We sell robot arms to integrators who fit out shoe factories, and they keep asking for a compact six-axis arm on its own pedestal, with a gripper that takes a boot on its last from one station to the next. It has to carry 10 kg including the tool, reach 1 m to the wrist centre, and take braking at 1.5 g on top of gravity. Axis speeds from the waist out: 250, 250, 215, 365, 380 and 700°/s. The waist must cover the whole circle with no dead wedge, and the arm should come back to a taught point within 0.1 mm.

Work tables are 600 to 800 mm high. The foot must bolt down inside a 650 mm square with M16 floor anchors, and arm and pedestal together must stay under 210 kg for the pallet truck. There's glue, leather dust and washing down, so IP65. The tool face is ISO 9409-1-40-4-M6. The controller has its own 230 V cabinet, and its cable ends in a size 10 B rectangular hood; air is 6 bar. The lasts have a 48 mm wide metal block with two cross holes, 8 and 10 mm, 40 mm apart. A last may sit 1.5 mm off when we pick it, must only fit one way round, and must not drop if air or power fails. A fitter should be able to change any motor without taking the arm off its stand.

We expect 500 a year. We have our own machining, welding, assembly and paint shops. Outside we can call on foundries, forges, plastic and rubber moulders, sheet-metal firms, extruders, gear cutters, platers and hardeners, plus the bearing, motor and drive catalogues.

---

**What the arm must hold**

Ten kilograms braked at 1.5 g presses on the flange with 10 × 9.81 × 2.5 = 245 N, so I design for 250 N. I put the links' masses at 20 kg for the lower arm, 11 for the elbow, 6 for the forearm and 3 for the wrist, all estimates. Stretched out level, with 10 kg at the flange, they load the shoulder with about 285 N m standing and 710 N m under braking. The elbow sees about 97 and 240 N m.

**Link lengths and pedestal height**

The shoulder stands 15 mm ahead of the waist. A lower arm of 505 mm, and a forearm of 485 mm set 50 mm above the elbow, reach 15 + 505 + √(485² + 50²) = 1,008 mm. Held upright, the boot's sole hangs 374 mm below the wrist centre, so tables of 600 to 800 mm put the wrist at 974 to 1,174 mm. A 600 mm pedestal puts the shoulder at 1,030 mm, inside that band, and at the highest table the reach is still 997 mm. Standing the arm straight on the floor would put the shoulder 544 mm below the lowest wrist position, which cuts the reach to about 845 mm.

The pedestal is welded S235: a 300 × 8 mm square column between a 560 mm floor plate and a 400 mm top plate, ground flat after welding. Stopping an upright, loaded arm with the shoulder's 900 N m peak also pushes the shoulder sideways with about 1.1 kN, 1.03 m above the floor. Together that is 2 kN m, or, taken cornerwise over 679 mm, 3 kN on one anchor, before the weight helps.

A closed pedestal would trap the waist motor, which hangs in the base, until the arm was lifted off. So the top plate has a 204 mm hole under the base's foot, and the column a window 180 mm wide and 240 mm high, shut by a 3 mm hatch on a gasket. At the top plate the shoulder's peak and its push come to 900 + 1,100 × 0.43 = 1,370 N m. Taken cornerwise, that is 1,370 / 0.288 = 4.8 kN on one foot bolt, 40 mm inside the column's wall, and 49 MPa in a 60 mm strip of the plate. The waist's 660 N m and half the push put 1,130 + 550 = 1,680 N across the window's face. The 60 mm posts beside the window bend under that at 21 MPa, and the column's own bending adds 3. S235 yields at 235 MPa. The fillet welds, and their fatigue over years of such stops, have still to be worked out.

**Forks or single-sided links**

Single-sided links swing further, but they set neighbouring links side by side, some 130 mm apart, and the reducer's bearing alone takes every sideways moment. I fork the turret, the lower arm and the forearm. The load stays in the middle plane. The waist's 660 N m peak reaches the shoulder as 5 kN on each of two bearings 133 mm apart. At the shoulder and elbow, the far side gains a hollow trunnion for cables and motor. The price is range: +135/−105° at the shoulder, +156/−120° at the elbow and ±120° at the wrist.

**A waist that cables can climb**

A motor on the waist's axis would push the cables outside, where a full circle winds them up. A motor in the turret meets the lower arm's barrel. So the motor hangs in the base, 57 mm off the axis. A 27:87 spur pair drives a hollow cycloidal reducer of 36.57, which makes 117.8 in all, and a fixed tube of 24 mm bore carries the harness up the middle.

A fixed stop would take a wedge out of the circle. Here a block under the turret pushes a dog that slides 19° to either side, so the stop comes at ±182°. The dog meets soft aluminium buffers. They bear the drive's 660 N m / 0.101 m = 6.5 kN, and a crash is meant to crush them in place of the castings. How far they crush with the drive still pushing, and whether the block's pocket in the turret bears the blow, must be worked out before release.

**Shoulder and elbow motors inside the barrels**

Outside the cheek, a 130 mm long motor would stick out of one side. On the axis inside the barrel it needs no extra width, and the shoulder measures 312 mm over its caps. The motor is 100 mm over its corners and comes out through the trunnion's 102 mm bore. Both joints use cycloidal reducers, 121 and 141. The joints meet polyurethane buffers within 1° past their ranges.

**Keeping the wrist short**

A motor behind the flange would add about 100 mm to the 88 mm between bend axis and flange, and 245 N × 0.1 m is 25 N m of the bend drive's 56. Both wrist motors therefore lie across the forearm. Toothed belts under the side covers drive a flat strain-wave unit of 100 for the bend, and a mitre pair with a unit of 50 for the flange. The roll motor sits in the elbow and drives a hollow strain-wave unit through 21:41 gears.

**Torque and speed, axis by axis**

- Waist: the stretched, loaded arm has about 25 kg m². The 660 N m peak brings it to 250°/s in under 0.2 s.
- Shoulder: 285 N m against 305 rated, and 710 against 900 peak.
- Elbow: 97 against 200, and 240 against 500.
- Roll and bend: 10 kg centred 100 mm ahead of the flange gives 245 × 0.188 = 46 N m, and the wrist's own 3 kg add about 3, against peaks of 73 and 56.
- Flange: the 4 kg gripper and boot, taken 188 mm off the axis, give 7.4 N m against 16 rated.

At the asked speeds the 6,000 rpm large motors turn at about 5,000, and the 6,500 rpm small ones at up to 6,330. The large brake's 4 N m holds 480 N m at the shoulder.

**Castings, covers and gears**

The links are hollow, with closed rooms inside, which sand cores can form and die-casting slides cannot. Sand casting also suits 500 arms a year, and each kind of moulded cover then runs to 1,000. Base and links are A356-T6, with 2 mm of stock on most machined faces. The links' walls are mostly 6 to 8 mm, and the base's is 14 mm. At the lower arm's narrowest closed section, about 138 × 142 mm, 900 N m gives under 10 MPa, so casting and stiffness set the wall. Each fork's two bores are finished in one clamping.

The caps and side covers are moulded in 3 mm PC-ABS. A steel sleeve at every screw limits the squeeze of the sponge gasket from 1.5 to 1 mm. Spur gears are hobbed from heat-treated 42CrMo4 and nitrided, which leaves the teeth true. Hatches and motor plates are laser-cut sheet. Lids, trunnions and gear cases are turned aluminium.

**Holding the last**

Coned pins of 8 and 10 mm enter the block's cross holes. The cones find a last 2 mm aside, and unlike pins fit only one way round. The pins carry the boot in shear, so friction doesn't matter. Four 12 mm pistons on 8 mm rods close with 4 × 62.8 mm² × 0.6 MPa = 151 N before friction. The valve closes the jaws when its power fails, and pilot check valves keep them shut when the air fails.

**Cables and air**

Each motor has a power lead and a screened encoder lead. All but the waist motor's rise through the waist tube, then as far as they need through the shoulder and elbow trunnions and the 16 mm roll tube, clamped on both sides of each joint they cross, with slack between. Two lithium cells behind a hatch in the connector plate keep the encoders' counts. The gripper's two air tubes and signal lead also pass the waist inside, then run in a conduit outside the arm.

**Building and servicing it**

The waist drive is built on the bench and lowered into the base. The turret is bolted on from above, between its cheeks. Each barrel enters its fork, then the reducer goes in from one side and the motor and trunnion from the other. The forearm's screws are reached through an opening in its fork, later plugged. The harness is drawn upward as the links go on, and covers and gripper come last. The roll motor leaves by a hatch in the elbow, the wrist motors from under the side covers.

The waist motor leaves downward. The fitter opens the pedestal's hatch, prises out the foot's cover, pulls the motor's plugs and undoes its four screws with a long key. Lowered 35 mm, the pinion is clear of its case. The motor's corners stand 101.5 mm from the waist's axis and the foot's bore has a radius of 100 mm, so the motor moves 3 mm inward before it comes down through the foot. With its pinion it is 164 mm long and 100 mm over its corners, and goes out by the window. A new cover is then pressed into the foot.

**Check against the brief**

- Payload 10 kg with 1.5 g braking: within every drive's peak with the load centred on the flange's axis, up to 100 mm ahead of it. Held stretched, the shoulder then has only 3% in hand on estimated masses, so the links must be weighed before I call it met. Missed for 10 kg held as far off that axis as the boot: 245 × 0.188 = 46 N m is more than the flange drive's 34. The 4 kg gripper and boot need 18. Question to the buyer: must the arm hold 10 kg that far out? That takes a larger flange drive, and perhaps larger roll and bend drives, in a heavier wrist; the shoulder, with so little in hand, may then need a larger drive too.
- Reach: met, 1,008 mm.
- Speeds: met on gearing; the duty at full speed is to be tested.
- Full circle: met, ±180°.
- Return within 0.1 mm: to be tested. The waist's spur pair alone loses 0.08 mm at full reach on reversal, so precise points need approaching from one side.
- Tables, foot and tool face: met; the foot is 560 mm square.
- Controller's hood and 6 bar air: met; the base has a size 10 B socket, and the jaws close with 151 N before friction.
- Mass: 178 kg by estimate, to be weighed.
- IP65: to be tested.
- Last found 1.5 mm off, one way round: met. Held without air or power: to be tested; the valve's spring and the check valves are there for it.
- Motor changes: met. The waist's motor comes down through the foot and out by the pedestal's hatch, with the arm on its stand. The other five are reached in place, with the link supported.

A full-speed runaway would bottom the shoulder and elbow buffers, which could break a casting and drop the arm on someone. They must give way to stops that take the loaded arm's full-speed energy with the drive still pushing; their size has to be worked out, and may cost some range.

Three more weak spots stay open. Crushed waist buffers can only be renewed with the turret lifted, so they need a way in from outside. The wrist axes have only the controller's limits; they need hard stops, or proof that a runaway there harms neither people nor leads. The gripper's lines have no loop at the wrist, so with this tool on, the bend must stay within 35° and the flange within 45° of the gripper's normal downward position. The buyer must say whether the stations allow that; if not, the lines need a loop.

**Runaway stops**

The model that follows still has the small buffers. The stops that must replace them hold up its release, as do the wrist's stops or the proof in their place, and the sums still open on the waist's stop and the pedestal's welds. So do the weighing of the links and the buyer's answer on loads far off the axis, since they may change the shoulder's drive and the wrist.

design.py (build123d, millimetres) builds the pieces and their assembly, and ends with product, the parts list, where each made piece names the folder of its shop programs. Its other words: bodies: what moves as one, the first standing still; joins: how the copies of a body hold; joints: a tree, each at 0 in the pose drawn; stops: copies that meet at the end of a range; couples: gears, screws, belts and cables; followers: pushed along until they touch; cables: drawn only; order: each copy with the way it comes from, and how far; show: about six seconds of the product at work; stands: false if it is held, hung or bolted down; mounted: what a wall, door or bench holds; pushed: stays until it is moved on; yearly: how many are made in a year; spec: the ratings, loads, sizes and flows of such a product; drives: what moves each axis; tools: tool points with their payload. Part 1 of 5:

FILE: design.py
"""Six-axis industrial arm, 10 kg and 1 m reach, on a pedestal, with a gripper for shoe lasts."""

import math
from bisect import bisect
from functools import cache
from itertools import accumulate
from typing import NamedTuple

from build123d import *


class Seat(NamedTuple):
    """A round machined seat: its floor lies on the plane, and it is cut over rise."""
    name: str
    plane: Plane
    d: float
    rise: float
    cored: float = 0  # the hole that is there before
    fit: bool = False  # H7, with a lead-in at its mouth
    stretch: float = 0  # between the centres of a seat with two round ends


class Holes(NamedTuple):
    """Holes from the plane down. kind: drill (through), blind, tap (blind), tap through, ream, or spot (a flat floor)."""
    name: str
    plane: Plane
    points: list
    d: float
    depth: float
    kind: str = "drill"


class Motor(NamedTuple):
    side: float
    flange: float
    stator: float
    brake_d: float
    brake: float
    encoder_d: float
    encoder: float
    pilot_d: float
    pilot: float
    circle: float
    screw: int
    journal: float
    shaft_d: float
    shaft: float
    key: int
    plug: tuple  # for power and brake: its height and width
    lead: float


class Reducer(NamedTuple):
    """Heights count from the output face."""
    output_d: float
    spigot_d: float
    flange_d: float
    body_d: float
    seat: float
    flange: float
    length: float
    circle: float
    screw: int
    screws: int
    output_circle: float
    output_screw: int
    output_screws: int
    ratio: float


class Hatch(NamedTuple):
    """A flat service cover on a rubber gasket."""
    size: tuple
    corner_r: float
    t: float
    opening: tuple
    screws: list


def ring(d, count, start=0.0):
    return [polar(d / 2, start + 360 * k / count) for k in range(count)]


def polar(r, angle):
    return r * math.cos(math.radians(angle)), r * math.sin(math.radians(angle))


def corners(a, b, x=0.0, y=0.0):
    return [(x + i * a / 2, y + j * b / 2) for i, j in ((1, 1), (-1, 1), (-1, -1), (1, -1))]


def facing(origin, normal):
    return Plane(origin, x_dir=(0, 1, 0) if abs(normal[0]) > 0.5 else (1, 0, 0), z_dir=normal)


def up(z, x=0.0, y=0.0):
    return facing((x, y, z), (0, 0, 1))


def down(z, x=0.0, y=0.0):
    return facing((x, y, z), (0, 0, -1))


def side(way, y, z=0.0, x=0.0):
    """The plane y from the middle that looks out on the near (-1) or the far (1) side."""
    return facing((x, way * y, z), (0, way, 0))


def radial(r, angle, z, x=0.0):
    """The plane that looks away from an upright axis at x."""
    out = Vector(*polar(1, angle))
    return Plane(Vector(x, 0, z) + r * out, x_dir=(*polar(1, angle + 90), 0), z_dir=out)


def leaning(x, z, angle):
    """The plane that looks upward, tipped by angle toward +x."""
    return Plane((x, 0, z), x_dir=(0, 1, 0), z_dir=(polar(1, angle)[1], 0, polar(1, angle)[0]))


def seen(way, points):
    """Points given as (x, z), on the plane of that side."""
    return [(x, -way * z) for x, z in points]


# ---------------------------------------------------------------- sizes
NEAR, FAR = -1, 1
CENTRE = [(0, 0)]
PITCH = {3: 0.5, 4: 0.7, 5: 0.8, 6: 1.0, 8: 1.25, 12: 1.75, 16: 2.0, 20: 1.5}  # M20 x 1.5 is the conduit thread of EN 60423
CLEAR = {3: 3.4, 4: 4.5, 5: 5.5, 6: 6.6, 8: 9.0, 16: 18.0}
HEAD = {3: 5.5, 4: 7.0, 5: 8.5, 6: 10.0, 8: 13.0, 16: 24.0}
LEAD_IN, PLAY, SPIGOT_PLAY = 0.5, 0.04, 0.12
HARD, TIGHT, SNUG, LIGHT = 0.04, 0.03, 0.02, 0.01  # interference of the press fits
STOCK, DRAFT, WALL, COVER_WALL = 2, 1.2, 6, 3
GASKET_T, GASKET, PLATE_GASKET = 1.5, 1, 1.25  # as cut; as squeezed under a cover, and under the connector plate and the hatches
MARK_D = 3  # a pair of drilled marks across a joint lines up at its zero, and takes a two-pin gauge
BUFFER_D, BUFFER_STUD, LOW_BUFFER, HIGH_BUFFER = 20, 6, 6, 12
BUFFER_PAD_D, BUFFER_PAD_DRAFT = 22, 3  # a cast pad sets each forward buffer square to what meets it
HOLDER_RISE, HOLDER_POST, POST_SPOT = 24, 60, 16
CONDUIT_D, GLAND_D, GLAND_THREAD, GLAND_FLOOR, GLAND_L, GLAND_SPOT = 22, 20, 10, 12, 32, 34
TOOL_LINE_D, TOOL_LINES = 4, ring(5.4, 3, 90)  # two air tubes and the gripper's signal lead, side by side
OPENING_R = 8
EDGE_BREAK = 0.5  # on the pedestal's plates

SHOULDER_Z, SHOULDER_X, LOWER_ARM, ELBOW_OFFSET, FOREARM, FLANGE = 430, 15, 505, 50, 485, 88
LEAN, DIP = 3.5, 5.5

# Pedestal
STAND_HEIGHT = 600
TOP_SIDE, TOP_PLATE, EYE_SQUARE, EYE_THREAD = 400, 20, 330, 27
TOP_T = TOP_PLATE - 0.3  # ground flat after welding
COLUMN_SIDE, COLUMN_WALL = 300, 8
TOP_OPENING = 204  # the waist motor comes down through it, and out by the column's hatch
COLUMN_HATCH, COLUMN_HATCH_Z = Hatch((212, 272), 10, 3, (180, 240), [*corners(196, 256), (98, 0), (-98, 0), (0, 128), (0, -128)]), 405
FLOOR_SIDE, FLOOR_T, ANCHOR_SQUARE = 560, 15, 480

# Base
BASE_D, BASE_HEIGHT, BASE_FLATS, BASE_ROOM_D = 244, 240, 230, 216
FOOT_SIDE, FOOT_T, FOOT_R, FOOT_SEAT = 250, 18, 22, 14
FOOT_COVER, COVER_GRIP, BASE_SEAL = (200, 10), 0.5, (221, 232, 8)
FOOT_OPENING = FOOT_COVER[0] - 2 * STOCK
FOOT_BOLTS, FOOT_DOWELS = corners(204, 204), ring(230, 2)
BOX_X, BOX_Z, BOX_W, BOX_H, BOX_R, BOX_OPENING = 192, 140, 170, 116, 22, (138, 82)  # its width lets the cutter down to the bolt seats
PLATE_T, PLATE_SCREWS = 4, [*corners(154, 56), (0, 49), (0, -49)]
PLUG_Y, PLUG_CUTOUT, SOCKET_FLANGE, SOCKET_DEPTH, HOOD_END = -45, (35, 65), 6, 17, 121
PLUG_SCREWS = corners(32, 83, PLUG_Y)  # rectangular connector, size 10 B
BOARD_Y, BOARD_SIDE, BOARD_T, BOARD_PLUG_H, STANDOFF = 30, 72, 1.6, 6, 20
BATTERY_HATCH = Hatch((82, 80), 8, 3, (54, 58), corners(68, 44))  # the board's cells and plugs look out through it
BOARD_HOLES, BOARD_PLUGS = corners(62, 62), [(9 * k - 22.5, 24) for k in range(6)]
CELL_ROWS, CELL_PINS, CELL_PEGS, CELL_PEG_D = (-18, 4), 37.8, 16.95, 3.2  # holders for two 2/3 A cells
PLATE_EARTH, EARTH_SCREW, LUG_T, LUG_BARREL, LUG_END = (-16, -10), (56, -66), 0.8, 4.4, 14
MARKER, MARKER_PLACES = (32, 14, 1.5), [(175, 35), (185, 232)]

# Motors and reducers have the frames of their class, with shafts, bolt rings and clamp seats to the robot maker's order
LARGE = Motor(80, 8, 84, 62, 26, 44, 20, 70, 3, 90, 5, 15, 12, 27.5, 4, (10, 14), 5)
SMALL = Motor(40, 5, 50, 32, 20, 30, 14, 30, 2.5, 46, 3, 8, 8, 16, 3, (7, 10), 4)
SHAFT_STEP, KEYWAY, KEY_PLAY, SMALL_KEY_L = 10, {3: 1.4, 4: 1.8}, 0.2, 10  # DIN 6885: a hub's keyway by the key's width, and the play over the key
KEY_TOP = SMALL.shaft_d / 2 + KEYWAY[SMALL.key] - KEY_PLAY
ENCODER_PLUG, ENCODER_LEAD, SOCKET_L, PLUG_NOSE, PLUG_L, LATCH = (6, 8), 4, 6, 4, 7, 0.4
WAIST = Reducer(122, 150, 181, 148, 20, 36, 54, 166, 6, 12, 96, 8, 8, 36.57)
SHOULDER = Reducer(118, 130, 159, 126, 22, 36, 56, 145, 6, 12, 86, 8, 8, 121)
ELBOW = Reducer(104, 118, 140, 112, 18, 30, 46, 129, 5, 12, 86, 8, 8, 141)
ROLL = Reducer(62, 72, 92, 70, 24, 32, 36, 82, 4, 6, 48, 4, 8, 50)
BEND = Reducer(46, 62, 80, 0, 25, 30, 30, 71, 3, 6, 27, 5, 6, 100)
TWIST = BEND._replace(output_circle=16, output_screw=4, ratio=50)
INPUT_BOSS, TWIST_DOWELS = (20, 3), [polar(17, a) for a in (90, 180)]  # the boss of these two holds their input shafts' outer bearing
PILOT, MODULE = 3, 1
BACKLASH = 0.06  # of each gear: a pair still runs free with its centres 0.16 too close

# Waist drive
WAIST_FACE, CASE_BOTTOM, CASE_FLOOR, CASE_LEDGE, CASE_TOP = 245, 155, 163, 218, 232
CASE_D, CASE_FLANGE_D, CASE_SCREW_SEAT = 206, 230, 225.5
CASE_SCREWS = [polar(109, way * a) for way in (1, -1) for a in (15, 50, 85, 120)]
WAIST_PINION, WAIST_WHEEL, WAIST_WHEEL_Z, WAIST_WHEEL_T, WAIST_PINION_T = 27, 87, 170, 12, 18
WAIST_CENTRES = MODULE * (WAIST_PINION + WAIST_WHEEL) / 2
WAIST_SLEEVE_D, WAIST_BORE, WHEEL_SCREWS = 52, 32, ring(42, 6)
INLET_ANGLE, INLET_Z, OUTLET_ANGLE, OUTLET_R, OUTLET_MOUTH, OUTLET_Z, GREASE_WAY = 90, 168, 45, 48, 124, 252, 6  # grease enters under the reducer, and leaves above it through the turret
WAIST_TUBE_D, WAIST_TUBE_BORE, WAIST_TUBE_TOP, WAIST_SEAL = 30, 24, 258, (30, 42, 7)

# Waist stop. A block under the turret pushes a dog along an arc, so that the waist passes 180 degrees both ways, and holds the dog's foot down as it does.
# The buffers of soft aluminium bear the drive's 6.5 kN unharmed. A crash at full load, reach and speed, 234 J, upsets one by 13 mm at up to 27 kN, and it is renewed
STOP_R, DOG_SLOT, OVERRUN = 101, 12, 2
DOG_FOOT, DOG_HORN, BLOCK_HEAD, BLOCK_ROOT = (22, 11), (10, 20), (24, 9.5), (15, 9)  # degrees, and height
BLOCK_W, ROOT_W, POCKET_DEPTH, BLOCK_SCREW_ANGLE, BLOCK_SCREW_SEAT = 16, 14, BLOCK_ROOT[1] + 0.2, 5, 6.5
DOG_BUFFER_D, DOG_BUFFER_W, DOG_BUFFER_ARC = 14, 10, 17
DOG_FLOOR, DOG_TRAVEL = CASE_TOP - DOG_FOOT[1], (BLOCK_HEAD[0] + DOG_HORN[0]) / 2 + OVERRUN
DOG_BUFFER_ANGLE = DOG_TRAVEL + DOG_FOOT[0] / 2 + DOG_BUFFER_ARC

# Turret, about the shoulder axis. Rows: place along the link, its two edges, half width, fullness
TURRET_BOTTOM, DECK = WAIST_FACE - PILOT - SHOULDER_Z, 14
CHEEK_GAP, CHEEK_RIM, DECK_OPENING = 72, 118, 124
CHEEK_LINE = [(108, 0), (107, 50), (105, 90), (99, CHEEK_RIM), (98, CHEEK_RIM + STOCK)]
SKIRT = [(-194, -112, 142, 127, 2), (-170, -107, 137, 122, 2), (-135, -97, 127, 114, 2.2), (-95, -91, 114, 109, 2.7), (-50, -92, 100, 106, 3.1), (0, -88, 88, 100, 3.2)]
RIDGE, ROOF_SLOPES, SKIRT_BLEND = (16, -121), (27, 8.5), 14  # the roof between the cheeks falls to the front and to the rear
DECK_COVER_W, DECK_COVER_T, DECK_COVER_FLAPS, DECK_COVER_SCREWS = 138, 1.5, (78, 70), [(60, -55), (60, 55)]
CAP_LINE = [(98.6, 0), (88, 17), (52, 32), (0, 37)]
CAP_SCREWS = [polar(90, a) for a in (6, 64, 116, 174, 232, 308)]
COVER_BOSS, COVER_SEAT, COVER_BORE = 12.6, 4, 8.4
LIMITER = (CLEAR[4], 6.5, COVER_SEAT + GASKET)  # each cover screw clamps this sleeve onto the casting, at 1.5 N m, which sets the gasket's squeeze
GATE_W, GATE_LAP = 5, 1.5  # a cover's gate lies under the outer edge of its rim
GATE_RELIEF, GATE_PAD, GATE_PAD_R = 2, 1.5, 20  # the gasket passes inside its vestige, on a pad that widens the rim
SHOULDER_BUFFERS = 120, 92  # down the front and the rear roof
ROOF_PAD_RISE, ROOF_PAD_TILT = 1.6, 9  # under the front one
LIP_BREAK, LIP_SLOPE = 132, 55  # below it the roof falls away, so that the buffer stops the arm and the lip stays clear

# Shoulder and elbow are built alike
DRIVE_WALL, LID_T, LID_ROOM, TRUNNION_T, TRUNNION_BORE, INPUT_D = 18, 5, 3, 7, 102, 26
SUPPORT, SUPPORT_SEAL = (110, 140, 16), (115, 140, 7)  # ball bearing 61822, and the lip seal outside it
SUPPORT_SHOULDER, SUPPORT_DEPTH, SUPPORT_FLOAT, MOTOR_SPOT = 132, SUPPORT[2] + SUPPORT_SEAL[2] + 1, 0.5, 108
INLET_DEPTH, INLET_SPOT, LID_OUTLET = 7, 12, [polar(40, 270)]  # grease enters through the drive wall, passes through the reducer, and leaves by the lid
CLAMP_R, CLAMP_FLOOR, CLAMP_L = 61.5, 2, 12
CLAMP_W, CLAMP_RISE, LOW_CLAMP_W, LOW_CLAMP_RISE = 47, 13, 35, 7
BASE_CLAMP, BRAKE_PAD = (10, -68), 34  # the low clamps stand on the brakes of the motors, which turn with their barrels
OWN_CLAMP_TURNS, ENCODER_BOSS = {"shoulder": 90, "elbow": 0}, (10, 8)  # another, on the encoder's cap, holds the motor's own leads still at their plugs

# Lower arm
ARM_HUB, ARM_BARREL, ARM_CROWN, FORK_GAP, FORK_RIM = 70, 105, 94, 64, 98
ARM = [(-ARM_BARREL, -105, 105, 76, 7), (8, -105, 105, 76, 7), (70, -92, 102, 71, 5), (130, -68, 96, 69, 4), (200, -50, 88, 71, 3.6), (270, -51, 83, 80, 3.5),
       (335, -63, 79, 96, 3.5), (390, -79, 79, 111, 3.6), (450, -90, 90, 125, 3.8), (497, -94, 94, 130, 3.8), (LOWER_ARM + ARM_CROWN, -94, 94, 130, 3.8)]
ARM_ENDS = ((ARM_BARREL, "barrel"), (ARM_CROWN, "crown"))
FORK_FLOOR, FORK_R = [(-112, -370), (-82, -335), (-55, -262), (-28, -162), (0, -138), (28, -154), (56, -184), (84, -210), (112, -232)], 45
POCKET_D, POCKET_STRETCH = 190, 20
ELBOW_COVER_SCREWS = [(i * x, z) for x, z in ((52, 57), (75, -17), (41, -97)) for i in (-1, 1)]
SEAM = [(95, 22), (160, 24), (230, 21), (300, 13), (385, 2)]

# Elbow housing, about the elbow axis
ELBOW_HUB, ELBOW_BARREL_D, NOSE_X, NOSE_D = 62, 172, -136, 124
NOSE_BOSS_R, NOSE_BOSS_AT = 10, (-126, 0, -6)
NOSE = [(-142, -12, 112, 62, 2), (-110, -19, 113, 61.2, 2.05), (-75, -38, 113, 60, 2.4), (-40, -52, 111, 58, 2.8), (0, -56, 101, 56, 3), (35, -50, 80, 54, 3), (60, -36, 50, 50, 3)]
ROLL_CASE_D, ROLL_CASE_PILOT, ROLL_CASE_X, ROLL_CASE_T, ROLL_CASE_FLOOR, NOSE_WALL = 112, 118, -132, 26, 6, 14
ROLL_CASE_SCREWS = [polar(51, a) for a in (15, 55, 125, 165, 205, 245, 295, 335)]
MOTOR_HATCH = Hatch((70, 116), 20, 1.5, (46, 98), [*corners(57, 88), *ring(57, 2)])  # the roll motor goes in and out by it
HATCH_TILT, HATCH_PAD, HATCH_CHANNEL, CHANNEL_DEPTH = 30, 14, (78, 140), 12  # it lies in a channel over the barrel's back, which drains at its lower end
HATCH_FACE = leaning(17.5, 79.5, HATCH_TILT)
ROLL_PORT_Z = 11  # a grease port above and one below, reached through the forearm's skirt
ROLL_PINION, ROLL_WHEEL, ROLL_GEAR_T, ROLL_SLEEVE_D = 21, 41, 8, 28
ROLL_KEY_PLAY = 0.1  # the wheel's press fit drives it, and its key only secures it
ROLL_CENTRES = MODULE * (ROLL_PINION + ROLL_WHEEL) / 2
ROLL_TUBE_D, ROLL_TUBE_BORE, ROLL_TUBE, ROLL_SEAL = 20, 16, 70, (20, 35, 7)

# Forearm, about the wrist centre
FOREARM_END = FOREARM + NOSE_X - 1
ROLL_FACE, FOREARM_WALL = FOREARM + ROLL_CASE_X - ROLL_CASE_T - ROLL.flange, 10
FOREARM_ROWS = [(-57, -57, 57, 75, 4), (8, -57, 57, 75, 4), (80, -64, 64, 77, 4), (175, -68, 68, 77, 3.8), (270, -68, 68, 76, 3.3), (320, -66, 66, 71, 2.6), (346, -63, 63, 64, 2.05), (354, -62, 62, 62, 2)]
FOREARM_ENDS = ((57, "crown"), None)
WRIST_GAP, COVER_Y, COVER_END, CROTCH, CROTCH_SEAL = 46, 54, 178, 78, (62, 7)
WRIST_SLOT = [(-80, -90), (108, -90), (CROTCH, -40), (CROTCH, 40), (108, 90), (-80, 90)]
WRIST_COVER_SCREWS = [(-46.5, 0), *[(x, i * z) for x, z in ((0, 46.5), (92, 54), (166, 55)) for i in (-1, 1)]]
HOLDER_X, FOREARM_PAD, FOREARM_PAD_W = 130, [(108, -62), (112, -70), (164, -70), (168, -62)], 32

# Wrist drives
PULLEY_TEETH, PULLEY_D, PULLEY_T, PULLEY_RIM, PULLEY_Y, BELT_PITCH, BELT_LENGTH, BELT_W = 30, 27.9, 10, 1.8, 59.5, 3, 345, 6
BELT_CENTRES, BELT_ANGLE = (BELT_LENGTH - PULLEY_TEETH * BELT_PITCH) / 2, 10
MOTOR_PLATE, MOTOR_PLATE_SCREWS = (80, 42, 3), ring(66, 2)
CLIP, CLIP_X, CLIP_RISE = (10, 20, 9), 42, 3.5  # on the cheek behind each motor, it anchors the leads that the roll twists
HAND_HOLE_D, HAND_HOLE = 40, (140, -28)  # in that cheek, beside the clip and over the motor's plugs
MITRE_TEETH, MITRE_MODULE, MITRE_BACK, MITRE_SCREW = 20, 1.5, 29, 23
SLEEVE_D, SLEEVE_SEAT, SLEEVE_END, SLEEVE_SCREWS = 38, 36, 58.5, ring(45, 4, 45)
WRIST_BEARING, SHAFT_BEARING = (35, 55, 10), (8, 19, 6)  # sealed ball bearings 61907 and 698
SHAFT_SEAL, SLEEVE_BORE, WRIST_SEAL = (11, 17, 4), 15, (60, 70, 4)
WAVE_WASHER, WAVE_GAP = (15.8, 18.8, 0.8), 0.6  # drawn flat, and into the ring that it presses on
CIRCLIP_D, CIRCLIP_T, CIRCLIP_GROOVE = 33, 1.5, 1.6  # DIN 471, 35 x 1.5
E_CLIP, E_CLIP_MOUTH, E_CLIP_GROOVE = (7, 14, 0.9), 5.9, 0.95  # DIN 6799, size 7: it holds the outer 698 on its shaft against the wave washer

# Wrist housing and tool flange
WRIST_LINE, WRIST_NOSE_D, WRIST_END = [(54, 0), (51, 24), (42, 44.5)], 88, -76
BEND_FACE, BEND_WALL, TWIST_SEAT, FLANGE_SEAL = COVER_Y - BEND.seat, 7, -40, (65, 80, 8)
FLANGE_D, FLANGE_RIM, FLANGE_RECESS, FLANGE_PIN = 86, 50, 25, [polar(20, 0)]  # ISO 9409-1-40-4-M6
FLANGE_SCREWS = ring(40, 4, 45)
WRIST_PORTS = [leaning(*polar(WRIST_LINE[0][0] + 0.2, a), 90 - a) for a in (-20, 100)]  # grease inlet and outlet, both in the mitre gears' room
LEAK_PORT = radial(WRIST_NOSE_D / 2, 210, -64)  # for the leak test of the dry room behind the flange's seal; too small for a grease nipple

# Gripper, about the flange face
ADAPTOR_T, ADAPTOR_SCREWS, CARRIER_T, CARRIER_W, CARRIER_END = 22, ring(70, 6, 30), 8, 60, -222
CARRIER_Z = -ADAPTOR_T - CARRIER_T
GRIP_X, CYLINDER, ROD_Z, STROKE = -188, (56, 60, 36), -50, 10
OVERTRAVEL, HOSE_Y, HOSE_Z = 2, (-10, 10), -61  # the last stops the jaws before the cylinder does
CYLINDER_SCREWS, VALVE_SCREWS, AIR_PORTS = corners(40, 40, GRIP_X), [(-126, 0), (-54, 0)], [(-98, 0), (-78, 0)]
JAW_W, JAW_T, JAW_Y, JAW_TOP, JAW_BOTTOM = 70, 10, 39, -38, -154
JAW_SCREWS, PAD_SCREWS, PAD_PINS = [(x, -60) for x in (-24, -9, 9, 24)], corners(52, 14, 0, -140), [(-20, -119), (20, -119)]
PAD_W, PAD_T, PAD_TOP = 66, 15, -112
TOE_PIN, HEEL_PIN, PIN_SHANK, PIN_OUT = 8, 10, (8, 12), 8  # unlike pins, so that the last fits one way round
DOWEL_D, ADAPTOR_DOWELS, CYLINDER_DOWELS = 5, ring(70, 2), ring(40, 2)
DIAMOND_SHANK, DIAMOND_HEAD, DIAMOND_PLAY = {5: 6, 6: 7}, 5, 0.01  # a pin beside a pilot or a dowel, which leaves their distance free
SLIDE_DOWELS, PAD_DOWELS = [(x, -44) for x in (-16, 16)], [(x, -140) for x in (-12, 12)]
SOLE = [(-377, -263, -247, 20, 4), (-360, -270, -249, 37, 5), (-335, -276, -254, 47, 6), (-285, -286, -262, 53, 6), (-242, -286, -259, 48, 6), (-205, -277, -250, 42, 6),
        (-176, -282, -246, 42, 6), (-125, -282, -243, 40, 5), (-101, -279, -241, 22, 4)]
UPPER = [(-371, -254, -228, 15, 3), (-352, -260, -222, 34, 3), (-310, -268, -218, 45, 3), (-281, -272, -203, 46, 2.8), (-247, -270, -158, 42, 2.6), (-220, -264, -163, 38, 2.8),
         (-185, -258, -192, 37, 3.4), (-150, -256, -186, 37, 3.4), (-122, -254, -168, 32, 3.2), (-106, -250, -174, 16, 3)]

UPRIGHT = Plane((0, 0, 0), x_dir=(0, 0, 1), z_dir=(0, 1, 0))
LEVEL = Plane((0, 0, 0), x_dir=(1, 0, 0), z_dir=(0, -1, 0))


# ---------------------------------------------------------------- sculpted bodies
def outline(x, a0, a1, half, n, slope):
    """A link's section at x, from a0 to a1 and half to each side of the parting. n: 2 an ellipse, 6 nearly square."""
    middle, reach, edges = (a0 + a1) / 2, (a1 - a0) / 2, []
    lean = min(slope * half, 0.6 * reach)
    turns = [k * math.pi / 400 for k in range(401)]
    rise = [abs(math.sin(t)) ** (2 / n) if 0 < k < 400 else 0 for k, t in enumerate(turns)]
    for high in (half, -half):
        fine = [Vector(x, middle + (reach - lean * r) * math.copysign(abs(math.cos(t)) ** (2 / n), math.cos(t)), high * r) for t, r in zip(turns, rise)]
        run = [0, *accumulate((b - a).length for a, b in zip(fine, fine[1:]))]
        spots = [(bisect(run, s := run[-1] * k / 12) - 1, s) for k in range(1, 12)]
        points = [fine[0], *(fine[i] + (fine[i + 1] - fine[i]) * ((s - run[i]) / (run[i + 1] - run[i])) for i, s in spots), fine[-1]]
        ways = [Vector(0, -lean, way * high).normalized() * (run[-1] / 12) for way in (1, -1)]
        edges.append(Edge.make_spline(points, ways, parameters=list(range(13)), scale=False))
    return Wire(edges)


def rounded(row, depth, how):
    """Rows that close an end over depth: a "barrel" with flat sides, or a "crown" with domed ones."""
    x, a0, a1, half, n = row
    middle, rows = (a0 + a1) / 2, []
    for f in (0.12, 0.2, 0.3, 0.4, 0.5, 0.6, 0.7, 0.8, 0.87, 0.93, 0.97, 0.99, 1):
        wide = 1 - 0.5 * (1 - f) ** 4 if how == "barrel" else (1 - (1 - f * f) ** (n / 2)) ** (1 / n)
        rows.append((x + depth * (1 - math.sqrt(1 - f * f)), middle + (a0 - middle) * f, middle + (a1 - middle) * f, half * wide, 2.4 + (n - 2.4) * f))
    return rows


def even(rows):
    """Rows at even steps, on curves that pass through the given ones and never overshoot them."""
    steps = [math.hypot(b[0] - a[0], max(abs(v - u) for u, v in zip(a[1:4], b[1:4]))) for a, b in zip(rows, rows[1:])]
    rates = [[(v - u) / h for u, v in zip(a, b)] for a, b, h in zip(rows, rows[1:], steps)]
    slopes = [rates[0], *([2 * p * q / (p + q) if p * q > 0 else 0 for p, q in zip(a, b)] for a, b in zip(rates, rates[1:])), rates[-1]]
    out, count = [], min(max(round(sum(steps) / 14), 14), 48)
    for i in range(count):
        s, k = i * sum(steps) / (count - 1), 0
        while k < len(steps) - 1 and s > steps[k]:
            s, k = s - steps[k], k + 1
        t, h = s / steps[k], steps[k]
        out.append([(1 + 2 * t) * (1 - t) ** 2 * a + t * (1 - t) ** 2 * h * p + t * t * (3 - 2 * t) * b + t * t * (t - 1) * h * q for a, b, p, q in zip(rows[k], rows[k + 1], slopes[k], slopes[k + 1])])
    return out


def body(rows, at, wall=0.0, ends=(None, None)):
    """A smooth solid through the rows; with wall, the room inside it."""
    def slope(k, i):
        a, b = rows[max(k - 1, 0)], rows[min(k + 1, len(rows) - 1)]
        return math.hypot(1, (b[i] - a[i]) / (b[0] - a[0]))

    laid = [(r[0], r[1] + wall * slope(k, 1), r[2] - wall * slope(k, 2), r[3] - wall * slope(k, 3), r[4]) for k, r in enumerate(rows)]
    for way, end in zip((1, -1), ends):
        if end:
            first, *rest = laid[::way]
            laid = (rounded((first[0] + way * wall, *first[1:]), way * (end[0] - wall), end[1]) + rest)[::way]
    laid = even(laid)
    near = [(laid[max(k - 1, 0)], laid[min(k + 1, len(laid) - 1)]) for k in range(len(laid))]
    steep = [min(math.hypot(1, max(abs(b[1] - a[1]), abs(b[2] - a[2])) / (b[0] - a[0])), 4) for a, b in near]
    return Solid.make_loft([at * outline(*r, math.tan(math.radians(DRAFT)) * s) for r, s in zip(laid, steep)])


# ---------------------------------------------------------------- features
def broken(profile, size=LEAD_IN):
    """A turned profile of (diameter, height), drawn anticlockwise, with its square outer corners chamfered."""
    out = []
    for a, b, c in zip(profile[-1:] + profile[:-1], profile, profile[1:] + profile[:1]):
        u, v = Vector((b[0] - a[0]) / 2, b[1] - a[1]), Vector((c[0] - b[0]) / 2, c[1] - b[1])
        if b[0] > 0 and u.cross(v).Z > 0 and abs(u.dot(v)) < 1e-9 and min(u.length, v.length) >= 3 * size:
            u, v = u.normalized() * size, v.normalized() * size
            out += [(b[0] - 2 * u.X, b[1] - u.Y), (b[0] + 2 * v.X, b[1] + v.Y)]
        else:
            out.append(b)
    return out


def turned(profile, plane=Plane.XY, mode=Mode.ADD):
    with BuildSketch(Plane(plane.origin, x_dir=plane.x_dir, z_dir=-plane.y_dir)) as half:
        Polygon(*[(d / 2, z) for d, z in profile], align=None)
    revolve(half.sketch, Axis(plane.origin, plane.z_dir), mode=mode)


def crowned(line, mode=Mode.ADD):
    """A barrel about y whose outline runs through (radius, y) from its middle out to each side."""
    with BuildSketch() as half:
        with BuildLine():
            for way in (NEAR, FAR):
                Spline(*[(r, way * y) for r, y in line])
            Polyline((line[-1][0], -line[-1][1]), (0, -line[-1][1]), (0, line[-1][1]), line[-1])
        make_face()
    revolve(half.sketch, Axis.Y, mode=mode)


def disc(d, z0, z1, plane=Plane.XY, points=CENTRE, mode=Mode.ADD):
    with BuildSketch(plane.offset(z0)) as circles:
        with Locations(*points):
            Circle(d / 2)
    extrude(circles.sketch, z1 - z0, dir=plane.z_dir, mode=mode)


def bore(d, z0, z1, plane=Plane.XY, points=CENTRE):
    disc(d, z0, z1, plane, points, Mode.SUBTRACT)


def slab(size, z0, z1, plane=Plane.XY, at=(0, 0), r=0.0, turn=0.0, mode=Mode.ADD):
    with BuildSketch(plane.offset(z0)) as face:
        with Locations(at):
            RectangleRounded(*size, r, rotation=turn) if r else Rectangle(*size, rotation=turn)
    extrude(face.sketch, z1 - z0, dir=plane.z_dir, mode=mode)


def across(points, half, taper=0.0, mode=Mode.ADD):
    """An outline of (x, z), drawn out to half on each side of the parting."""
    with BuildSketch(Plane.XZ) as face:
        Polygon(*points, align=None)
    extrude(face.sketch, half, both=True, taper=taper, mode=mode)


def machine(features):
    """Cuts the seats and holes out of the piece that is being built."""
    with BuildPart(mode=Mode.PRIVATE) as drills:
        for f in features:
            if isinstance(f, Holes):
                disc(f.d, -f.depth, 0, f.plane, f.points)
                if f.kind == "tap":
                    disc(f.d - PITCH[f.d], -f.depth - 3 * PITCH[f.d], -f.depth, f.plane, f.points)
    for f in features:
        if isinstance(f, Seat) and f.stretch:
            with BuildSketch(f.plane) as face:
                SlotCenterToCenter(f.stretch, f.d, rotation=90)
            extrude(face.sketch, f.rise, mode=Mode.SUBTRACT)
        elif isinstance(f, Seat):
            mouth = [(f.d, f.rise - LEAD_IN), (f.d + 2 * LEAD_IN, f.rise)] if f.fit else [(f.d, f.rise)]
            turned([(0, 0), (f.d, 0), *mouth, (0, f.rise)], f.plane, Mode.SUBTRACT)
    if drills.part:
        add(drills.part, mode=Mode.SUBTRACT)


def spur(teeth, z0, z1):
    """Trims a blank to involute teeth of 20 degrees, the first on +x."""
    pitch = MODULE * teeth / 2
    base, root, tip = pitch * math.cos(math.radians(20)), pitch - 1.25 * MODULE, pitch + 1.1 * MODULE

    def half(r):
        a = math.acos(min(base / r, 1))
        return math.degrees((math.pi * MODULE / 2 - BACKLASH) / (2 * pitch) + math.tan(math.radians(20)) - math.radians(20) - math.tan(a) + a)

    radii = (root, pitch - 0.2 * MODULE, tip)
    with BuildSketch(Plane.XY.offset(z0)) as gap:
        with BuildLine():
            flanks = [[polar(r, a + way * half(r)) for r in radii] for a, way in ((0, 1), (360 / teeth, -1))]
            for flank in flanks:
                ThreePointArc(*flank)
            for k in (0, -1):
                Line(flanks[0][k], flanks[1][k])
        make_face()
    space = extrude(gap.sketch, z1 - z0, dir=(0, 0, 1), mode=Mode.PRIVATE)
    with PolarLocations(0, teeth):
        add(space, mode=Mode.SUBTRACT)


def keyway(d, key, z0, z1, play=0.0):
    """A hub's keyway, on +x of its bore."""
    slab((d / 2 + KEYWAY[key], key + play), z0, z1, at=((d / 2 + KEYWAY[key]) / 2, 0), mode=Mode.SUBTRACT)


def keyed(d, key, z0, z1, mode=Mode.ADD):
    """A parallel key with round ends on +x of a shaft, or the seat for one."""
    with BuildSketch(facing((d / 2 + KEYWAY[key] - KEY_PLAY, 0, (z0 + z1) / 2), (1, 0, 0))) as face:
        SlotOverall(z1 - z0, key, rotation=90)
    extrude(face.sketch, key, dir=(-1, 0, 0), mode=mode)


def zero_mark(plane, depth=2.0):
    return Holes("zero mark", plane, CENTRE, MARK_D, depth, "blind")


def post_seat(plane, depth, kind):
    return [Seat("post seat", plane, POST_SPOT, 6), Holes("conduit post", plane, CENTRE, 6, depth, kind)]


def case_holes(r):
    return ring(r.circle, r.screws, 15 if r.screws == 12 else 0)


def output_holes(r):
    return ring(r.output_circle, r.output_screws, 22.5 if r.output_screws == 8 else 0)


def motor_holes(m, x=0.0, y=0.0):
    return [(x + a, y + b) for a, b in ring(m.circle, 4, 45)]


def cheek_features(r, hub, gap, z):
    """A cheek's seat, bore and bolt ring for a reducer's case or a trunnion, on both sides."""
    seat = hub - PILOT + r.seat
    return [f for way in (NEAR, FAR) for f in (
        Seat("flange seat", side(way, seat, z), r.flange_d + 2, STOCK + 1, r.spigot_d - 2 * STOCK),
        Seat("spigot bore", side(way, gap - 1, z), r.spigot_d, seat - gap + 1, r.spigot_d - 2 * STOCK, True),
        Holes("bolt ring", side(way, seat, z), case_holes(r), r.screw, seat - gap, "tap through"))]


def hub_features(r, hub):
    """A barrel's pilot for the reducer's output on the near side, and its motor seat and bearing seat from the far side."""
    face = hub - PILOT
    motor = side(FAR, DRIVE_WALL - face)
    return [Seat("output pilot", side(NEAR, face), r.output_d, PILOT, 0, True),
            Seat("input bore", side(NEAR, face - DRIVE_WALL - STOCK - 1), INPUT_D + 4, DRIVE_WALL + STOCK + 1),
            Holes("output bolts", side(NEAR, face), output_holes(r), r.output_screw, DRIVE_WALL + STOCK, "tap through"),
            Seat("bearing shoulder", side(FAR, hub - SUPPORT_DEPTH - WALL - 1), SUPPORT_SHOULDER, SUPPORT_DEPTH + WALL + 1, SUPPORT_SHOULDER - 2 * STOCK),
            Seat("bearing seat", side(FAR, hub - SUPPORT_DEPTH), SUPPORT[1] - TIGHT, SUPPORT_DEPTH, SUPPORT_SHOULDER, True),
            Seat("motor seat", motor, MOTOR_SPOT, STOCK + 1),
            Seat("motor pilot", motor.offset(-LARGE.pilot - 0.5), LARGE.pilot_d, LARGE.pilot + 0.5, 0, True),
            Holes("motor screws", motor, motor_holes(LARGE), LARGE.screw, 10, "tap")]


def hub_inlet(hub, skin):
    """The mouth of the grease way, at the barrel's rear."""
    return facing((skin, PILOT + INLET_DEPTH - hub, 0), (1, 0, 0))


def inlet_holes(mouth):
    return [Holes("grease way", mouth, CENTRE, 6.8, mouth.origin.X - INPUT_D / 2), Holes("inlet plug", mouth, CENTRE, 8, 14, "tap through")]


def hub_opening(hub):
    return [(0, 20), (SUPPORT_SHOULDER - 2 * STOCK, 20), (SUPPORT_SHOULDER - 2 * STOCK, hub - 4), (SUPPORT_SHOULDER - 8, hub + 30), (0, hub + 30)]


def hub_walls(hub, d):
    """Takes the drive wall and the bearing's ring out of a barrel's room, and opens the ring."""
    bore(d, hub - PILOT - DRIVE_WALL - STOCK, hub + 10, side(NEAR, 0))
    bore(SUPPORT[1] + 14, hub - SUPPORT_DEPTH - WALL, hub + 10, side(FAR, 0))
    turned(hub_opening(hub), side(FAR, 0))


def cover_holes(plane, points):
    """A moulded cover's seats for its limiters, and the counterbores with their draft."""
    for x, y in points:
        turned([(0, -GASKET), (LIMITER[1] - HARD, -GASKET), (LIMITER[1] - HARD, COVER_SEAT), (COVER_BORE, COVER_SEAT), (COVER_BORE + 1.4, 40), (0, 40)], plane.shift_origin(plane.from_local_coords((x, y))))


def cover_bosses(plane, points):
    for x, y in points:
        turned([(0, -1), (COVER_BOSS, -1), (COVER_BOSS + 1.4, 40), (0, 40)], plane.shift_origin(plane.from_local_coords((x, y))), Mode.SUBTRACT)


def rim_gate(point, out):
    """The plane of a cover's rim at its gate, with x pointing out of the cover."""
    return Plane(point, x_dir=out, z_dir=(0, 1, 0))


def gate_pad(gate):
    centre = gate.from_local_coords((GATE_PAD_R - COVER_WALL - GATE_PAD, 0))
    turned([(0, -1), (2 * GATE_PAD_R, -1), (2 * GATE_PAD_R + 1.4, 40), (0, 40)], gate.shift_origin(centre), Mode.SUBTRACT)


def gasket_under(cover, gate):
    """The limiters locate it, and its adhesive back holds it on the cover's rim."""
    rim = cover.faces().filter_by(Plane.XZ).sort_by(SortBy.AREA)[-1]
    with BuildPart() as p:
        extrude(Pos(0, -GASKET) * rim, GASKET_T, dir=(0, 1, 0))
        bore(2 * (GATE_PAD_R - COVER_WALL - GATE_PAD + GATE_RELIEF), -GASKET, GASKET_T, gate, [(GATE_PAD_R - COVER_WALL - GATE_PAD, 0)])
    return p.part


def hatch_sheet(h, gasket=False):
    with BuildPart() as p:
        with BuildSketch():
            RectangleRounded(*h.size, h.corner_r)
            if gasket:
                RectangleRounded(*h.opening, OPENING_R, mode=Mode.SUBTRACT)
            with Locations(*h.screws):
                Circle(CLEAR[4] / 2, mode=Mode.SUBTRACT)
        extrude(amount=GASKET_T if gasket else h.t)
    return p.part


# ---------------------------------------------------------------- pedestal
TOP_HOLES = [Holes("foot bolts", up(TOP_T), FOOT_BOLTS, 16, TOP_T, "tap through"),
             Holes("lifting eyes", up(TOP_T), corners(EYE_SQUARE, EYE_SQUARE), 16, TOP_T, "tap through"),
             Holes("dowels", up(TOP_T), FOOT_DOWELS, 10 - SNUG, TOP_T, "ream")]
COLUMN_FACE = side(NEAR, COLUMN_SIDE / 2, COLUMN_HATCH_Z)
COLUMN_HOLES = [Holes("hatch screws", COLUMN_FACE, COLUMN_HATCH.screws, 4, COLUMN_WALL, "tap through")]


def make_floor_plate():
    with BuildPart() as p:
        slab((FLOOR_SIDE, FLOOR_SIDE), 0, FLOOR_T, r=20)
        chamfer(p.edges().filter_by(Plane.XY), EDGE_BREAK)
        bore(CLEAR[16], 0, FLOOR_T, points=corners(ANCHOR_SQUARE, ANCHOR_SQUARE))
        bore(40, 0, FLOOR_T)  # vents the column
    return p.part


def make_column():
    with BuildPart() as p:
        slab((COLUMN_SIDE, COLUMN_SIDE), 0, STAND_HEIGHT - TOP_T - FLOOR_T, r=COLUMN_WALL + 2)
        slab((COLUMN_SIDE - 2 * COLUMN_WALL,) * 2, 0, STAND_HEIGHT, r=2, mode=Mode.SUBTRACT)
        slab(COLUMN_HATCH.opening, -2 * COLUMN_WALL, 0, COLUMN_FACE, r=OPENING_R, mode=Mode.SUBTRACT)
        machine(COLUMN_HOLES)
    return p.part


def make_top_plate():
    with BuildPart() as p:
        slab((TOP_SIDE, TOP_SIDE), 0, TOP_T, r=3)
        bore(TOP_OPENING, 0, TOP_T)
        chamfer(p.edges().filter_by(Plane.XY), EDGE_BREAK)
        machine(TOP_HOLES)
    return p.part


def make_pedestal_hatch():
    return hatch_sheet(COLUMN_HATCH)


def make_pedestal_gasket():
    return hatch_sheet(COLUMN_HATCH, gasket=True)


def lifting_eye():
    with BuildPart() as p:
        turned([(0, -EYE_THREAD), (16, -EYE_THREAD), (16, 0), (35, 0), (35, 5), (22, 12), (0, 12)])
        with Locations(Pos(0, 0, 31.5) * Rot(90, 0, 0)):
            Torus(24.5, 7)
    return p.part


# ---------------------------------------------------------------- base
BASE_REAR = facing((BOX_X, 0, BOX_Z), (1, 0, 0))
MARKERS = [radial(BASE_D / 2, *where_on) for where_on in MARKER_PLACES]
WAIST_MARK_ANGLE = 110
BASE_GLAND = side(FAR, BASE_D / 2 - STOCK - 1, 130)
BASE_FEATURES = [
    Seat("foot", down(0), 350, 6, FOOT_OPENING),
    Seat("cover seat", down(FOOT_SEAT), FOOT_COVER[0], FOOT_SEAT, FOOT_OPENING, True),
    Holes("foot bolts", down(0), FOOT_BOLTS, CLEAR[16], FOOT_T),
    Holes("dowel", down(0), FOOT_DOWELS[:1], 10, 9, "ream"),
    Seat("dowel slot", Plane((*FOOT_DOWELS[1], 9), x_dir=(0, 1, 0), z_dir=(0, 0, -1)), 10 + PLAY, 9, stretch=1),  # leaves the dowels' distance free
    Seat("top", up(BASE_HEIGHT), BASE_D + 6, STOCK + 1, CASE_FLANGE_D - STOCK),
    Seat("seal seat", up(CASE_LEDGE), BASE_SEAL[1], BASE_HEIGHT - CASE_LEDGE, CASE_D - 2 * STOCK, True),
    Seat("gear case pilot", up(198), CASE_D, CASE_LEDGE - 198, CASE_D - 2 * STOCK, True),
    Holes("gear case screws", up(CASE_LEDGE), CASE_SCREWS, 6, 14, "tap"),
    Holes("washer seats", up(FOOT_T + 1), FOOT_BOLTS, 32, FOOT_T + 1 - FOOT_SEAT, "spot"),
    Seat("gland seat", BASE_GLAND, GLAND_SPOT, STOCK + 2),
    Seat("rear face", BASE_REAR, 220, 6, BOX_OPENING[1]),
    Holes("plate screws", BASE_REAR, PLATE_SCREWS, 5, 9, "tap")]
BASE_MARKS = [*[Holes("marker plate", plane, CENTRE, 4, depth, kind) for plane, depth, kind in zip(MARKERS, (7, 6.2), ("tap", "tap through"))],
              Holes("grease inlet", radial(BASE_D / 2, INLET_ANGLE, INLET_Z), CENTRE, CLEAR[8], (BASE_D - BASE_ROOM_D) / 2 + 1),
              Holes("conduit gland", BASE_GLAND, CENTRE, GLAND_D, (BASE_D - BASE_ROOM_D) / 2, "tap through"),
              zero_mark(radial(BASE_D / 2, WAIST_MARK_ANGLE, BASE_HEIGHT - 5))]


@cache
def base_skin():
    with BuildPart() as foot:
        across([(-FOOT_SIDE / 2 - 2, -5), (FOOT_SIDE / 2 + 2, -5), (FOOT_SIDE / 2 + 2, FOOT_T), (-FOOT_SIDE / 2 - 2, FOOT_T)], FOOT_SIDE / 2, 1)
        fillet([e for e in foot.edges().filter_by(Axis.Z) if abs(e.center().Y) > 1], FOOT_R)
    with BuildPart() as box:
        across([(x, BOX_Z + z) for x, z in corners(BOX_X + 4 - 60, BOX_H, (BOX_X + 4 + 60) / 2)], BOX_W / 2, DRAFT)
        fillet([e for e in box.edges().filter_by(Axis.X) if abs(e.center().Y) > 1], BOX_R)
    with BuildPart() as p:
        disc(BASE_D, 5, BASE_HEIGHT + STOCK + 1)
        with BuildSketch(Plane.XZ) as flank:  # the four flats that clear the foot bolts
            Polygon((BASE_FLATS / 2, 0), (BASE_D / 2 + 2, 0), (BASE_D / 2 + 2, 226), (BASE_FLATS / 2, 206), align=None)
        flute = extrude(flank.sketch, 60, both=True, mode=Mode.PRIVATE)
        with PolarLocations(0, 4, 45):
            add(flute, mode=Mode.SUBTRACT)
        add([foot.part, box.part])
    return p.part


@cache
def base_room():
    with BuildPart() as p:
        turned([(0, -40), (FOOT_OPENING, -34), (FOOT_OPENING, 12), (BASE_ROOM_D - 12, 12), (BASE_ROOM_D, 18), (BASE_ROOM_D, 192), (CASE_D - 2 * STOCK, 202),
                (CASE_D - 2 * STOCK, CASE_LEDGE + STOCK), (CASE_FLANGE_D - STOCK, CASE_LEDGE + STOCK), (CASE_FLANGE_D - STOCK, BASE_HEIGHT + 34), (0, BASE_HEIGHT + 40)])
        slab((BOX_W - 14, BOX_H - 16), 50 - BOX_X, -14, BASE_REAR, r=BOX_R - 6)
        slab(BOX_OPENING, -15, 6, BASE_REAR, r=12)
    return p.part


def make_base():
    with BuildPart() as p:
        add(base_skin())
        add(base_room(), mode=Mode.SUBTRACT)
        machine(BASE_FEATURES + BASE_MARKS)
    return p.part


PLATE_HOLES = [Holes("connector screws", up(PLATE_T), PLUG_SCREWS, 4, PLATE_T, "tap through"),
               Holes("standoffs", up(PLATE_T), [(BOARD_Y + x, y) for x, y in BOARD_HOLES], 3, PLATE_T, "tap through"),
               Holes("hatch screws", up(PLATE_T), [(BOARD_Y + x, y) for x, y in BATTERY_HATCH.screws], 4, PLATE_T, "tap through"),
               Holes("earth screw", up(PLATE_T), [PLATE_EARTH], 4, PLATE_T, "tap through")]


def make_connector_plate():
    with BuildPart() as p:
        slab((BOX_W - 2, BOX_H - 4), 0, PLATE_T, r=BOX_R - 1)
        slab(PLUG_CUTOUT, 0, PLATE_T, at=(PLUG_Y, 0), r=2, mode=Mode.SUBTRACT)
        slab(BATTERY_HATCH.opening, 0, PLATE_T, at=(BOARD_Y, 0), r=OPENING_R, mode=Mode.SUBTRACT)
        bore(CLEAR[5], 0, PLATE_T, points=PLATE_SCREWS)
        machine(PLATE_HOLES)
    return p.part


def make_connector_gasket():
    with BuildPart() as p:
        slab((BOX_W - 2, BOX_H - 4), 0, GASKET_T, r=BOX_R - 1)
        slab(BOX_OPENING, 0, GASKET_T, r=12, mode=Mode.SUBTRACT)
        bore(CLEAR[5], 0, GASKET_T, points=PLATE_SCREWS)
    return p.part


def make_battery_hatch():
    return hatch_sheet(BATTERY_HATCH)


def make_battery_gasket():
    return hatch_sheet(BATTERY_HATCH, gasket=True)


def base_socket():
    with BuildPart() as p:
        slab((43, 93), 0, SOCKET_FLANGE, r=4)  # with its gasket
        slab((43, 72), SOCKET_FLANGE, 27, r=4)
        slab((PLUG_CUTOUT[0] - 1, PLUG_CUTOUT[1] - 1), -SOCKET_DEPTH, 0, r=2)
        bore(CLEAR[4], 0, SOCKET_FLANGE, points=[(x - PLUG_Y, y) for x, y in PLUG_SCREWS])
        for way in (NEAR, FAR):  # locking levers
            slab((3, 60), 12, 20, at=(way * 23, 0), r=1)
            for y in (-26, 26):
                slab((3, 8), 20, 40, at=(way * 23.2, y), r=1)
    return p.part


def cable_hood():
    with BuildPart() as p:
        slab((43, 72), 27, 104, r=4)
        chamfer(p.edges().group_by(Axis.Z)[-1], 3)
        with BuildSketch(Plane.XY.offset(104)):
            RegularPolygon(19, 6)
        extrude(amount=6)
        disc(30, 110, HOOD_END)
    return p.part


def make_battery_board():
    with BuildPart() as p:
        slab((BOARD_SIDE, BOARD_SIDE), 0, BOARD_T)
        bore(3.2, 0, BOARD_T, points=BOARD_HOLES)
        bore(CELL_PEG_D, 0, BOARD_T, points=[(way * CELL_PEGS / 2, y) for way in (-1, 1) for y in CELL_ROWS])
    return p.part


def make_marker_plate():
    with BuildPart() as p:
        slab(MARKER[:2], 0, MARKER[2], r=4)
        bore(CLEAR[4], 0, MARKER[2])
    return p.part


# ---------------------------------------------------------------- waist drive
WAIST_SEAT = WAIST_FACE - WAIST.flange
WAIST_CASE = broken([(WAIST_TUBE_D - 2, CASE_BOTTOM), (CASE_D - SPIGOT_PLAY, CASE_BOTTOM), (CASE_D - SPIGOT_PLAY, CASE_LEDGE), (CASE_FLANGE_D, CASE_LEDGE), (CASE_FLANGE_D, CASE_TOP),
                     (WAIST.flange_d + 3, CASE_TOP), (WAIST.flange_d + 3, WAIST_SEAT), (WAIST.body_d, WAIST_SEAT), (WAIST.body_d, CASE_FLOOR), (WAIST_TUBE_D - 2, CASE_FLOOR)])
DOG_BUFFERS = [polar(STOP_R, 180 + way * DOG_BUFFER_ANGLE) for way in (1, -1)]

WAIST_CASE_FEATURES = [
    Holes("screw seats", up(CASE_TOP), CASE_SCREWS, 14, CASE_TOP - CASE_SCREW_SEAT, "spot"),
    Holes("case screws", up(CASE_SCREW_SEAT), CASE_SCREWS, CLEAR[6], CASE_SCREW_SEAT - CASE_LEDGE),
    *[Seat("buffer pocket", up(DOG_FLOOR, *centre), DOG_BUFFER_D, DOG_FOOT[1], 0, True) for centre in DOG_BUFFERS],
    Holes("reducer screws", up(WAIST_SEAT), case_holes(WAIST), WAIST.screw, 16, "tap"),
    Seat("motor pilot", down(CASE_BOTTOM + LARGE.pilot + 0.5, WAIST_CENTRES), LARGE.pilot_d, LARGE.pilot + 0.5, 0, True),
    Seat("pinion bore", down(CASE_FLOOR + 1, WAIST_CENTRES), 32, CASE_FLOOR + 1 - CASE_BOTTOM),
    Holes("motor screws", down(CASE_BOTTOM), motor_holes(LARGE, WAIST_CENTRES), LARGE.screw, 10, "tap"),
    Holes("clamp screw", down(CASE_BOTTOM, *BASE_CLAMP), CENTRE, 4, CASE_FLOOR - CASE_BOTTOM, "tap through"),
    Holes("earth screw", down(CASE_BOTTOM, *EARTH_SCREW), CENTRE, 4, 9, "tap")]
WAIST_INLET = radial(CASE_D / 2, INLET_ANGLE, INLET_Z)
WAIST_CASE_PORT = [Holes("grease nipple", WAIST_INLET, CENTRE, 8, 10, "tap"), Holes("grease way", WAIST_INLET, CENTRE, GREASE_WAY, (CASE_D - WAIST.body_d) / 2 + 1)]
WAIST_TUBE_FIT = WAIST_TUBE_D - 2 + HARD
WAIST_TUBE = broken([(WAIST_TUBE_BORE, CASE_BOTTOM), (WAIST_TUBE_FIT, CASE_BOTTOM), (WAIST_TUBE_FIT, CASE_FLOOR), (WAIST_TUBE_D, CASE_FLOOR),
                     (WAIST_TUBE_D, WAIST_TUBE_TOP), (WAIST_TUBE_BORE, WAIST_TUBE_TOP)])
WAIST_PINION_BLANK = broken([(LARGE.shaft_d, 0), (MODULE * (WAIST_PINION + 2), 0), (MODULE * (WAIST_PINION + 2), WAIST_PINION_T), (LARGE.shaft_d, WAIST_PINION_T)])
WAIST_WHEEL_BLANK = broken([(WAIST_BORE, 0), (MODULE * (WAIST_WHEEL + 2), 0), (MODULE * (WAIST_WHEEL + 2), WAIST_WHEEL_T), (WAIST_SLEEVE_D, WAIST_WHEEL_T),
                            (WAIST_SLEEVE_D, WAIST_WHEEL_T - PILOT), (WAIST_BORE, WAIST_WHEEL_T - PILOT)])
WAIST_WHEEL_HOLES = [Holes("sleeve screws", down(0), WHEEL_SCREWS, CLEAR[4], WAIST_WHEEL_T - PILOT)]
BLOCK_H, BLOCK_SCREWS = BLOCK_HEAD[1] + BLOCK_ROOT[1], [polar(STOP_R, 180 + way * BLOCK_SCREW_ANGLE) for way in (1, -1)]
BLOCK_HOLES = [Holes("screws", up(BLOCK_H), BLOCK_SCREWS, CLEAR[6], BLOCK_H), Holes("counterbores", down(0), BLOCK_SCREWS, 11, BLOCK_SCREW_SEAT, "spot")]


def stop_track(angle, width, r=0.0):
    """A stretch of the stop's track, about -x."""
    with BuildSketch(mode=Mode.PRIVATE) as face:
        Circle(STOP_R + width / 2)
        Circle(STOP_R - width / 2, mode=Mode.SUBTRACT)
        Polygon((0, 0), *[polar(2 * STOP_R, 180 + way * angle / 2) for way in (-1, 1)], align=None, mode=Mode.INTERSECT)
        if r:
            fillet(face.vertices(), r)
    return face.sketch


def stop_arc(angle, width, z, height, r=0.0, mode=Mode.ADD):
    extrude(up(z) * stop_track(angle, width, r), height, mode=mode)


def block_root(width, height, plane, mode=Mode.ADD):
    """The stop block's root, or its pocket: a stretch of the track with round ends."""
    with BuildSketch(plane) as face:
        SlotArc(Edge.make_circle(STOP_R, Plane.XY, 180 - BLOCK_ROOT[0] / 2, 180 + BLOCK_ROOT[0] / 2), width)
    extrude(face.sketch, height, dir=plane.z_dir, mode=mode)


def make_waist_gear_case():
    with BuildPart() as p:
        turned(WAIST_CASE)
        machine(WAIST_CASE_FEATURES + WAIST_CASE_PORT)
        stop_arc(2 * DOG_BUFFER_ANGLE, DOG_SLOT, DOG_FLOOR, DOG_FOOT[1], mode=Mode.SUBTRACT)
    return p.part


def make_stop_dog():
    """About the waist's axis. Its foot lies in the gear case's slot, and its horn stands in the way of the turret's stop block."""
    with BuildPart() as p:
        for angle, height in (DOG_FOOT, DOG_HORN):
            stop_arc(angle, DOG_SLOT - SPIGOT_PLAY, 0, height, 1)
    return p.part


def make_stop_block():
    """Its root takes the blow into the turret, and two screws keep it from tipping."""
    with BuildPart() as p:
        stop_arc(BLOCK_HEAD[0], BLOCK_W, 0, BLOCK_HEAD[1], 1)
        block_root(ROOT_W - SPIGOT_PLAY, BLOCK_ROOT[1], up(BLOCK_HEAD[1]))
        machine(BLOCK_HOLES)
    return p.part


def make_dog_buffer():
    """Its round head is pressed into the slot's end, and its shank has room to swell in the slot."""
    shank, head = stop_track(DOG_BUFFER_ARC, DOG_BUFFER_W, 0.5), polar(STOP_R, 180 + DOG_BUFFER_ARC / 2)
    with BuildPart() as p:
        with BuildSketch() as face:
            add(shank)
            with Locations(head):
                Circle((DOG_BUFFER_D + HARD) / 2)
            fillet(face.vertices().sort_by_distance((-STOP_R, 0))[:2], DOG_BUFFER_W / 2)
        extrude(amount=DOG_FOOT[1] / 2, both=True)
    return p.part


def make_waist_tube():
    with BuildPart() as p:
        turned(WAIST_TUBE)
    return p.part


def make_waist_pinion():
    with BuildPart() as p:
        turned(WAIST_PINION_BLANK)
        keyway(LARGE.shaft_d, LARGE.key, 0, WAIST_PINION_T)
        spur(WAIST_PINION, 0, WAIST_PINION_T)
    return p.part


def make_waist_wheel():
    with BuildPart() as p:
        turned(WAIST_WHEEL_BLANK)
        machine(WAIST_WHEEL_HOLES)
        spur(WAIST_WHEEL, 0, WAIST_WHEEL_T)
    return p.part


# ---------------------------------------------------------------- turret
DECK_TOP = TURRET_BOTTOM + PILOT + DECK
ROOFS = [Plane((RIDGE[0], 0, RIDGE[1]), x_dir=(way * polar(1, a)[0], 0, -polar(1, a)[1]), z_dir=(way * polar(1, a)[1], 0, polar(1, a)[0])) for way, a in zip((-1, 1), ROOF_SLOPES)]


def on_roof(k, along, above=0.0):
    point = ROOFS[k].from_local_coords((along, 0, above))
    return point.X, point.Z


LIP_RUN, LIP_DROP = polar(60, LIP_SLOPE - ROOF_SLOPES[0])
TURRET_GAP = [on_roof(0, LIP_BREAK + LIP_RUN, -LIP_DROP), on_roof(0, LIP_BREAK), on_roof(0, 1), on_roof(1, 1), on_roof(1, 160), (170, 130), (-150, 130)]
TURRET_GLAND, GLAND_BOSS = side(FAR, CHEEK_RIM, -142, 50), 20
BLOCK_POCKET = Plane((SHOULDER_X, 0, TURRET_BOTTOM), x_dir=(-1, 0, 0), z_dir=(0, 0, 1))
TURRET_FEATURES = [
    Seat("underside", down(TURRET_BOTTOM, SHOULDER_X), 262, 7, 30),
    Seat("output pilot", down(TURRET_BOTTOM + PILOT, SHOULDER_X), WAIST.output_d, PILOT, 30, True),
    Seat("tube bore", down(DECK_TOP + STOCK + 1, SHOULDER_X), WAIST_TUBE_D + 6, DECK + STOCK + 1, 30),
    Seat("seal seat", down(TURRET_BOTTOM + PILOT + WAIST_SEAL[2], SHOULDER_X), WAIST_SEAL[1], WAIST_SEAL[2], WAIST_TUBE_D + 6, True),
    Holes("output screws", down(TURRET_BOTTOM + PILOT, SHOULDER_X), output_holes(WAIST), CLEAR[8], DECK + STOCK),
    Holes("screw seats", up(DECK_TOP + STOCK + 1, SHOULDER_X), output_holes(WAIST), 22, STOCK + 1, "spot"),
    Holes("stop block screws", down(TURRET_BOTTOM + POCKET_DEPTH, SHOULDER_X), [(-x, y) for x, y in BLOCK_SCREWS], 6, PILOT + DECK + STOCK - POCKET_DEPTH, "tap through"),
    Holes("grease outlet", down(TURRET_BOTTOM + PILOT, SHOULDER_X), [polar(OUTLET_R, -OUTLET_ANGLE)], GREASE_WAY, OUTLET_Z - WAIST_FACE + GREASE_WAY / 2, "spot"),
    Seat("gland seat", TURRET_GLAND, GLAND_SPOT + 2, STOCK + 1),
    *[Seat("cap rim", side(way, CHEEK_RIM), 204, STOCK + 1, 166) for way in (NEAR, FAR)],
    *cheek_features(SHOULDER, ARM_HUB, CHEEK_GAP, 0),
    *[Holes("cap screws", side(way, CHEEK_RIM), seen(way, CAP_SCREWS), 4, 9, "tap") for way in (NEAR, FAR)]]
GAUGE_ANGLE = 12
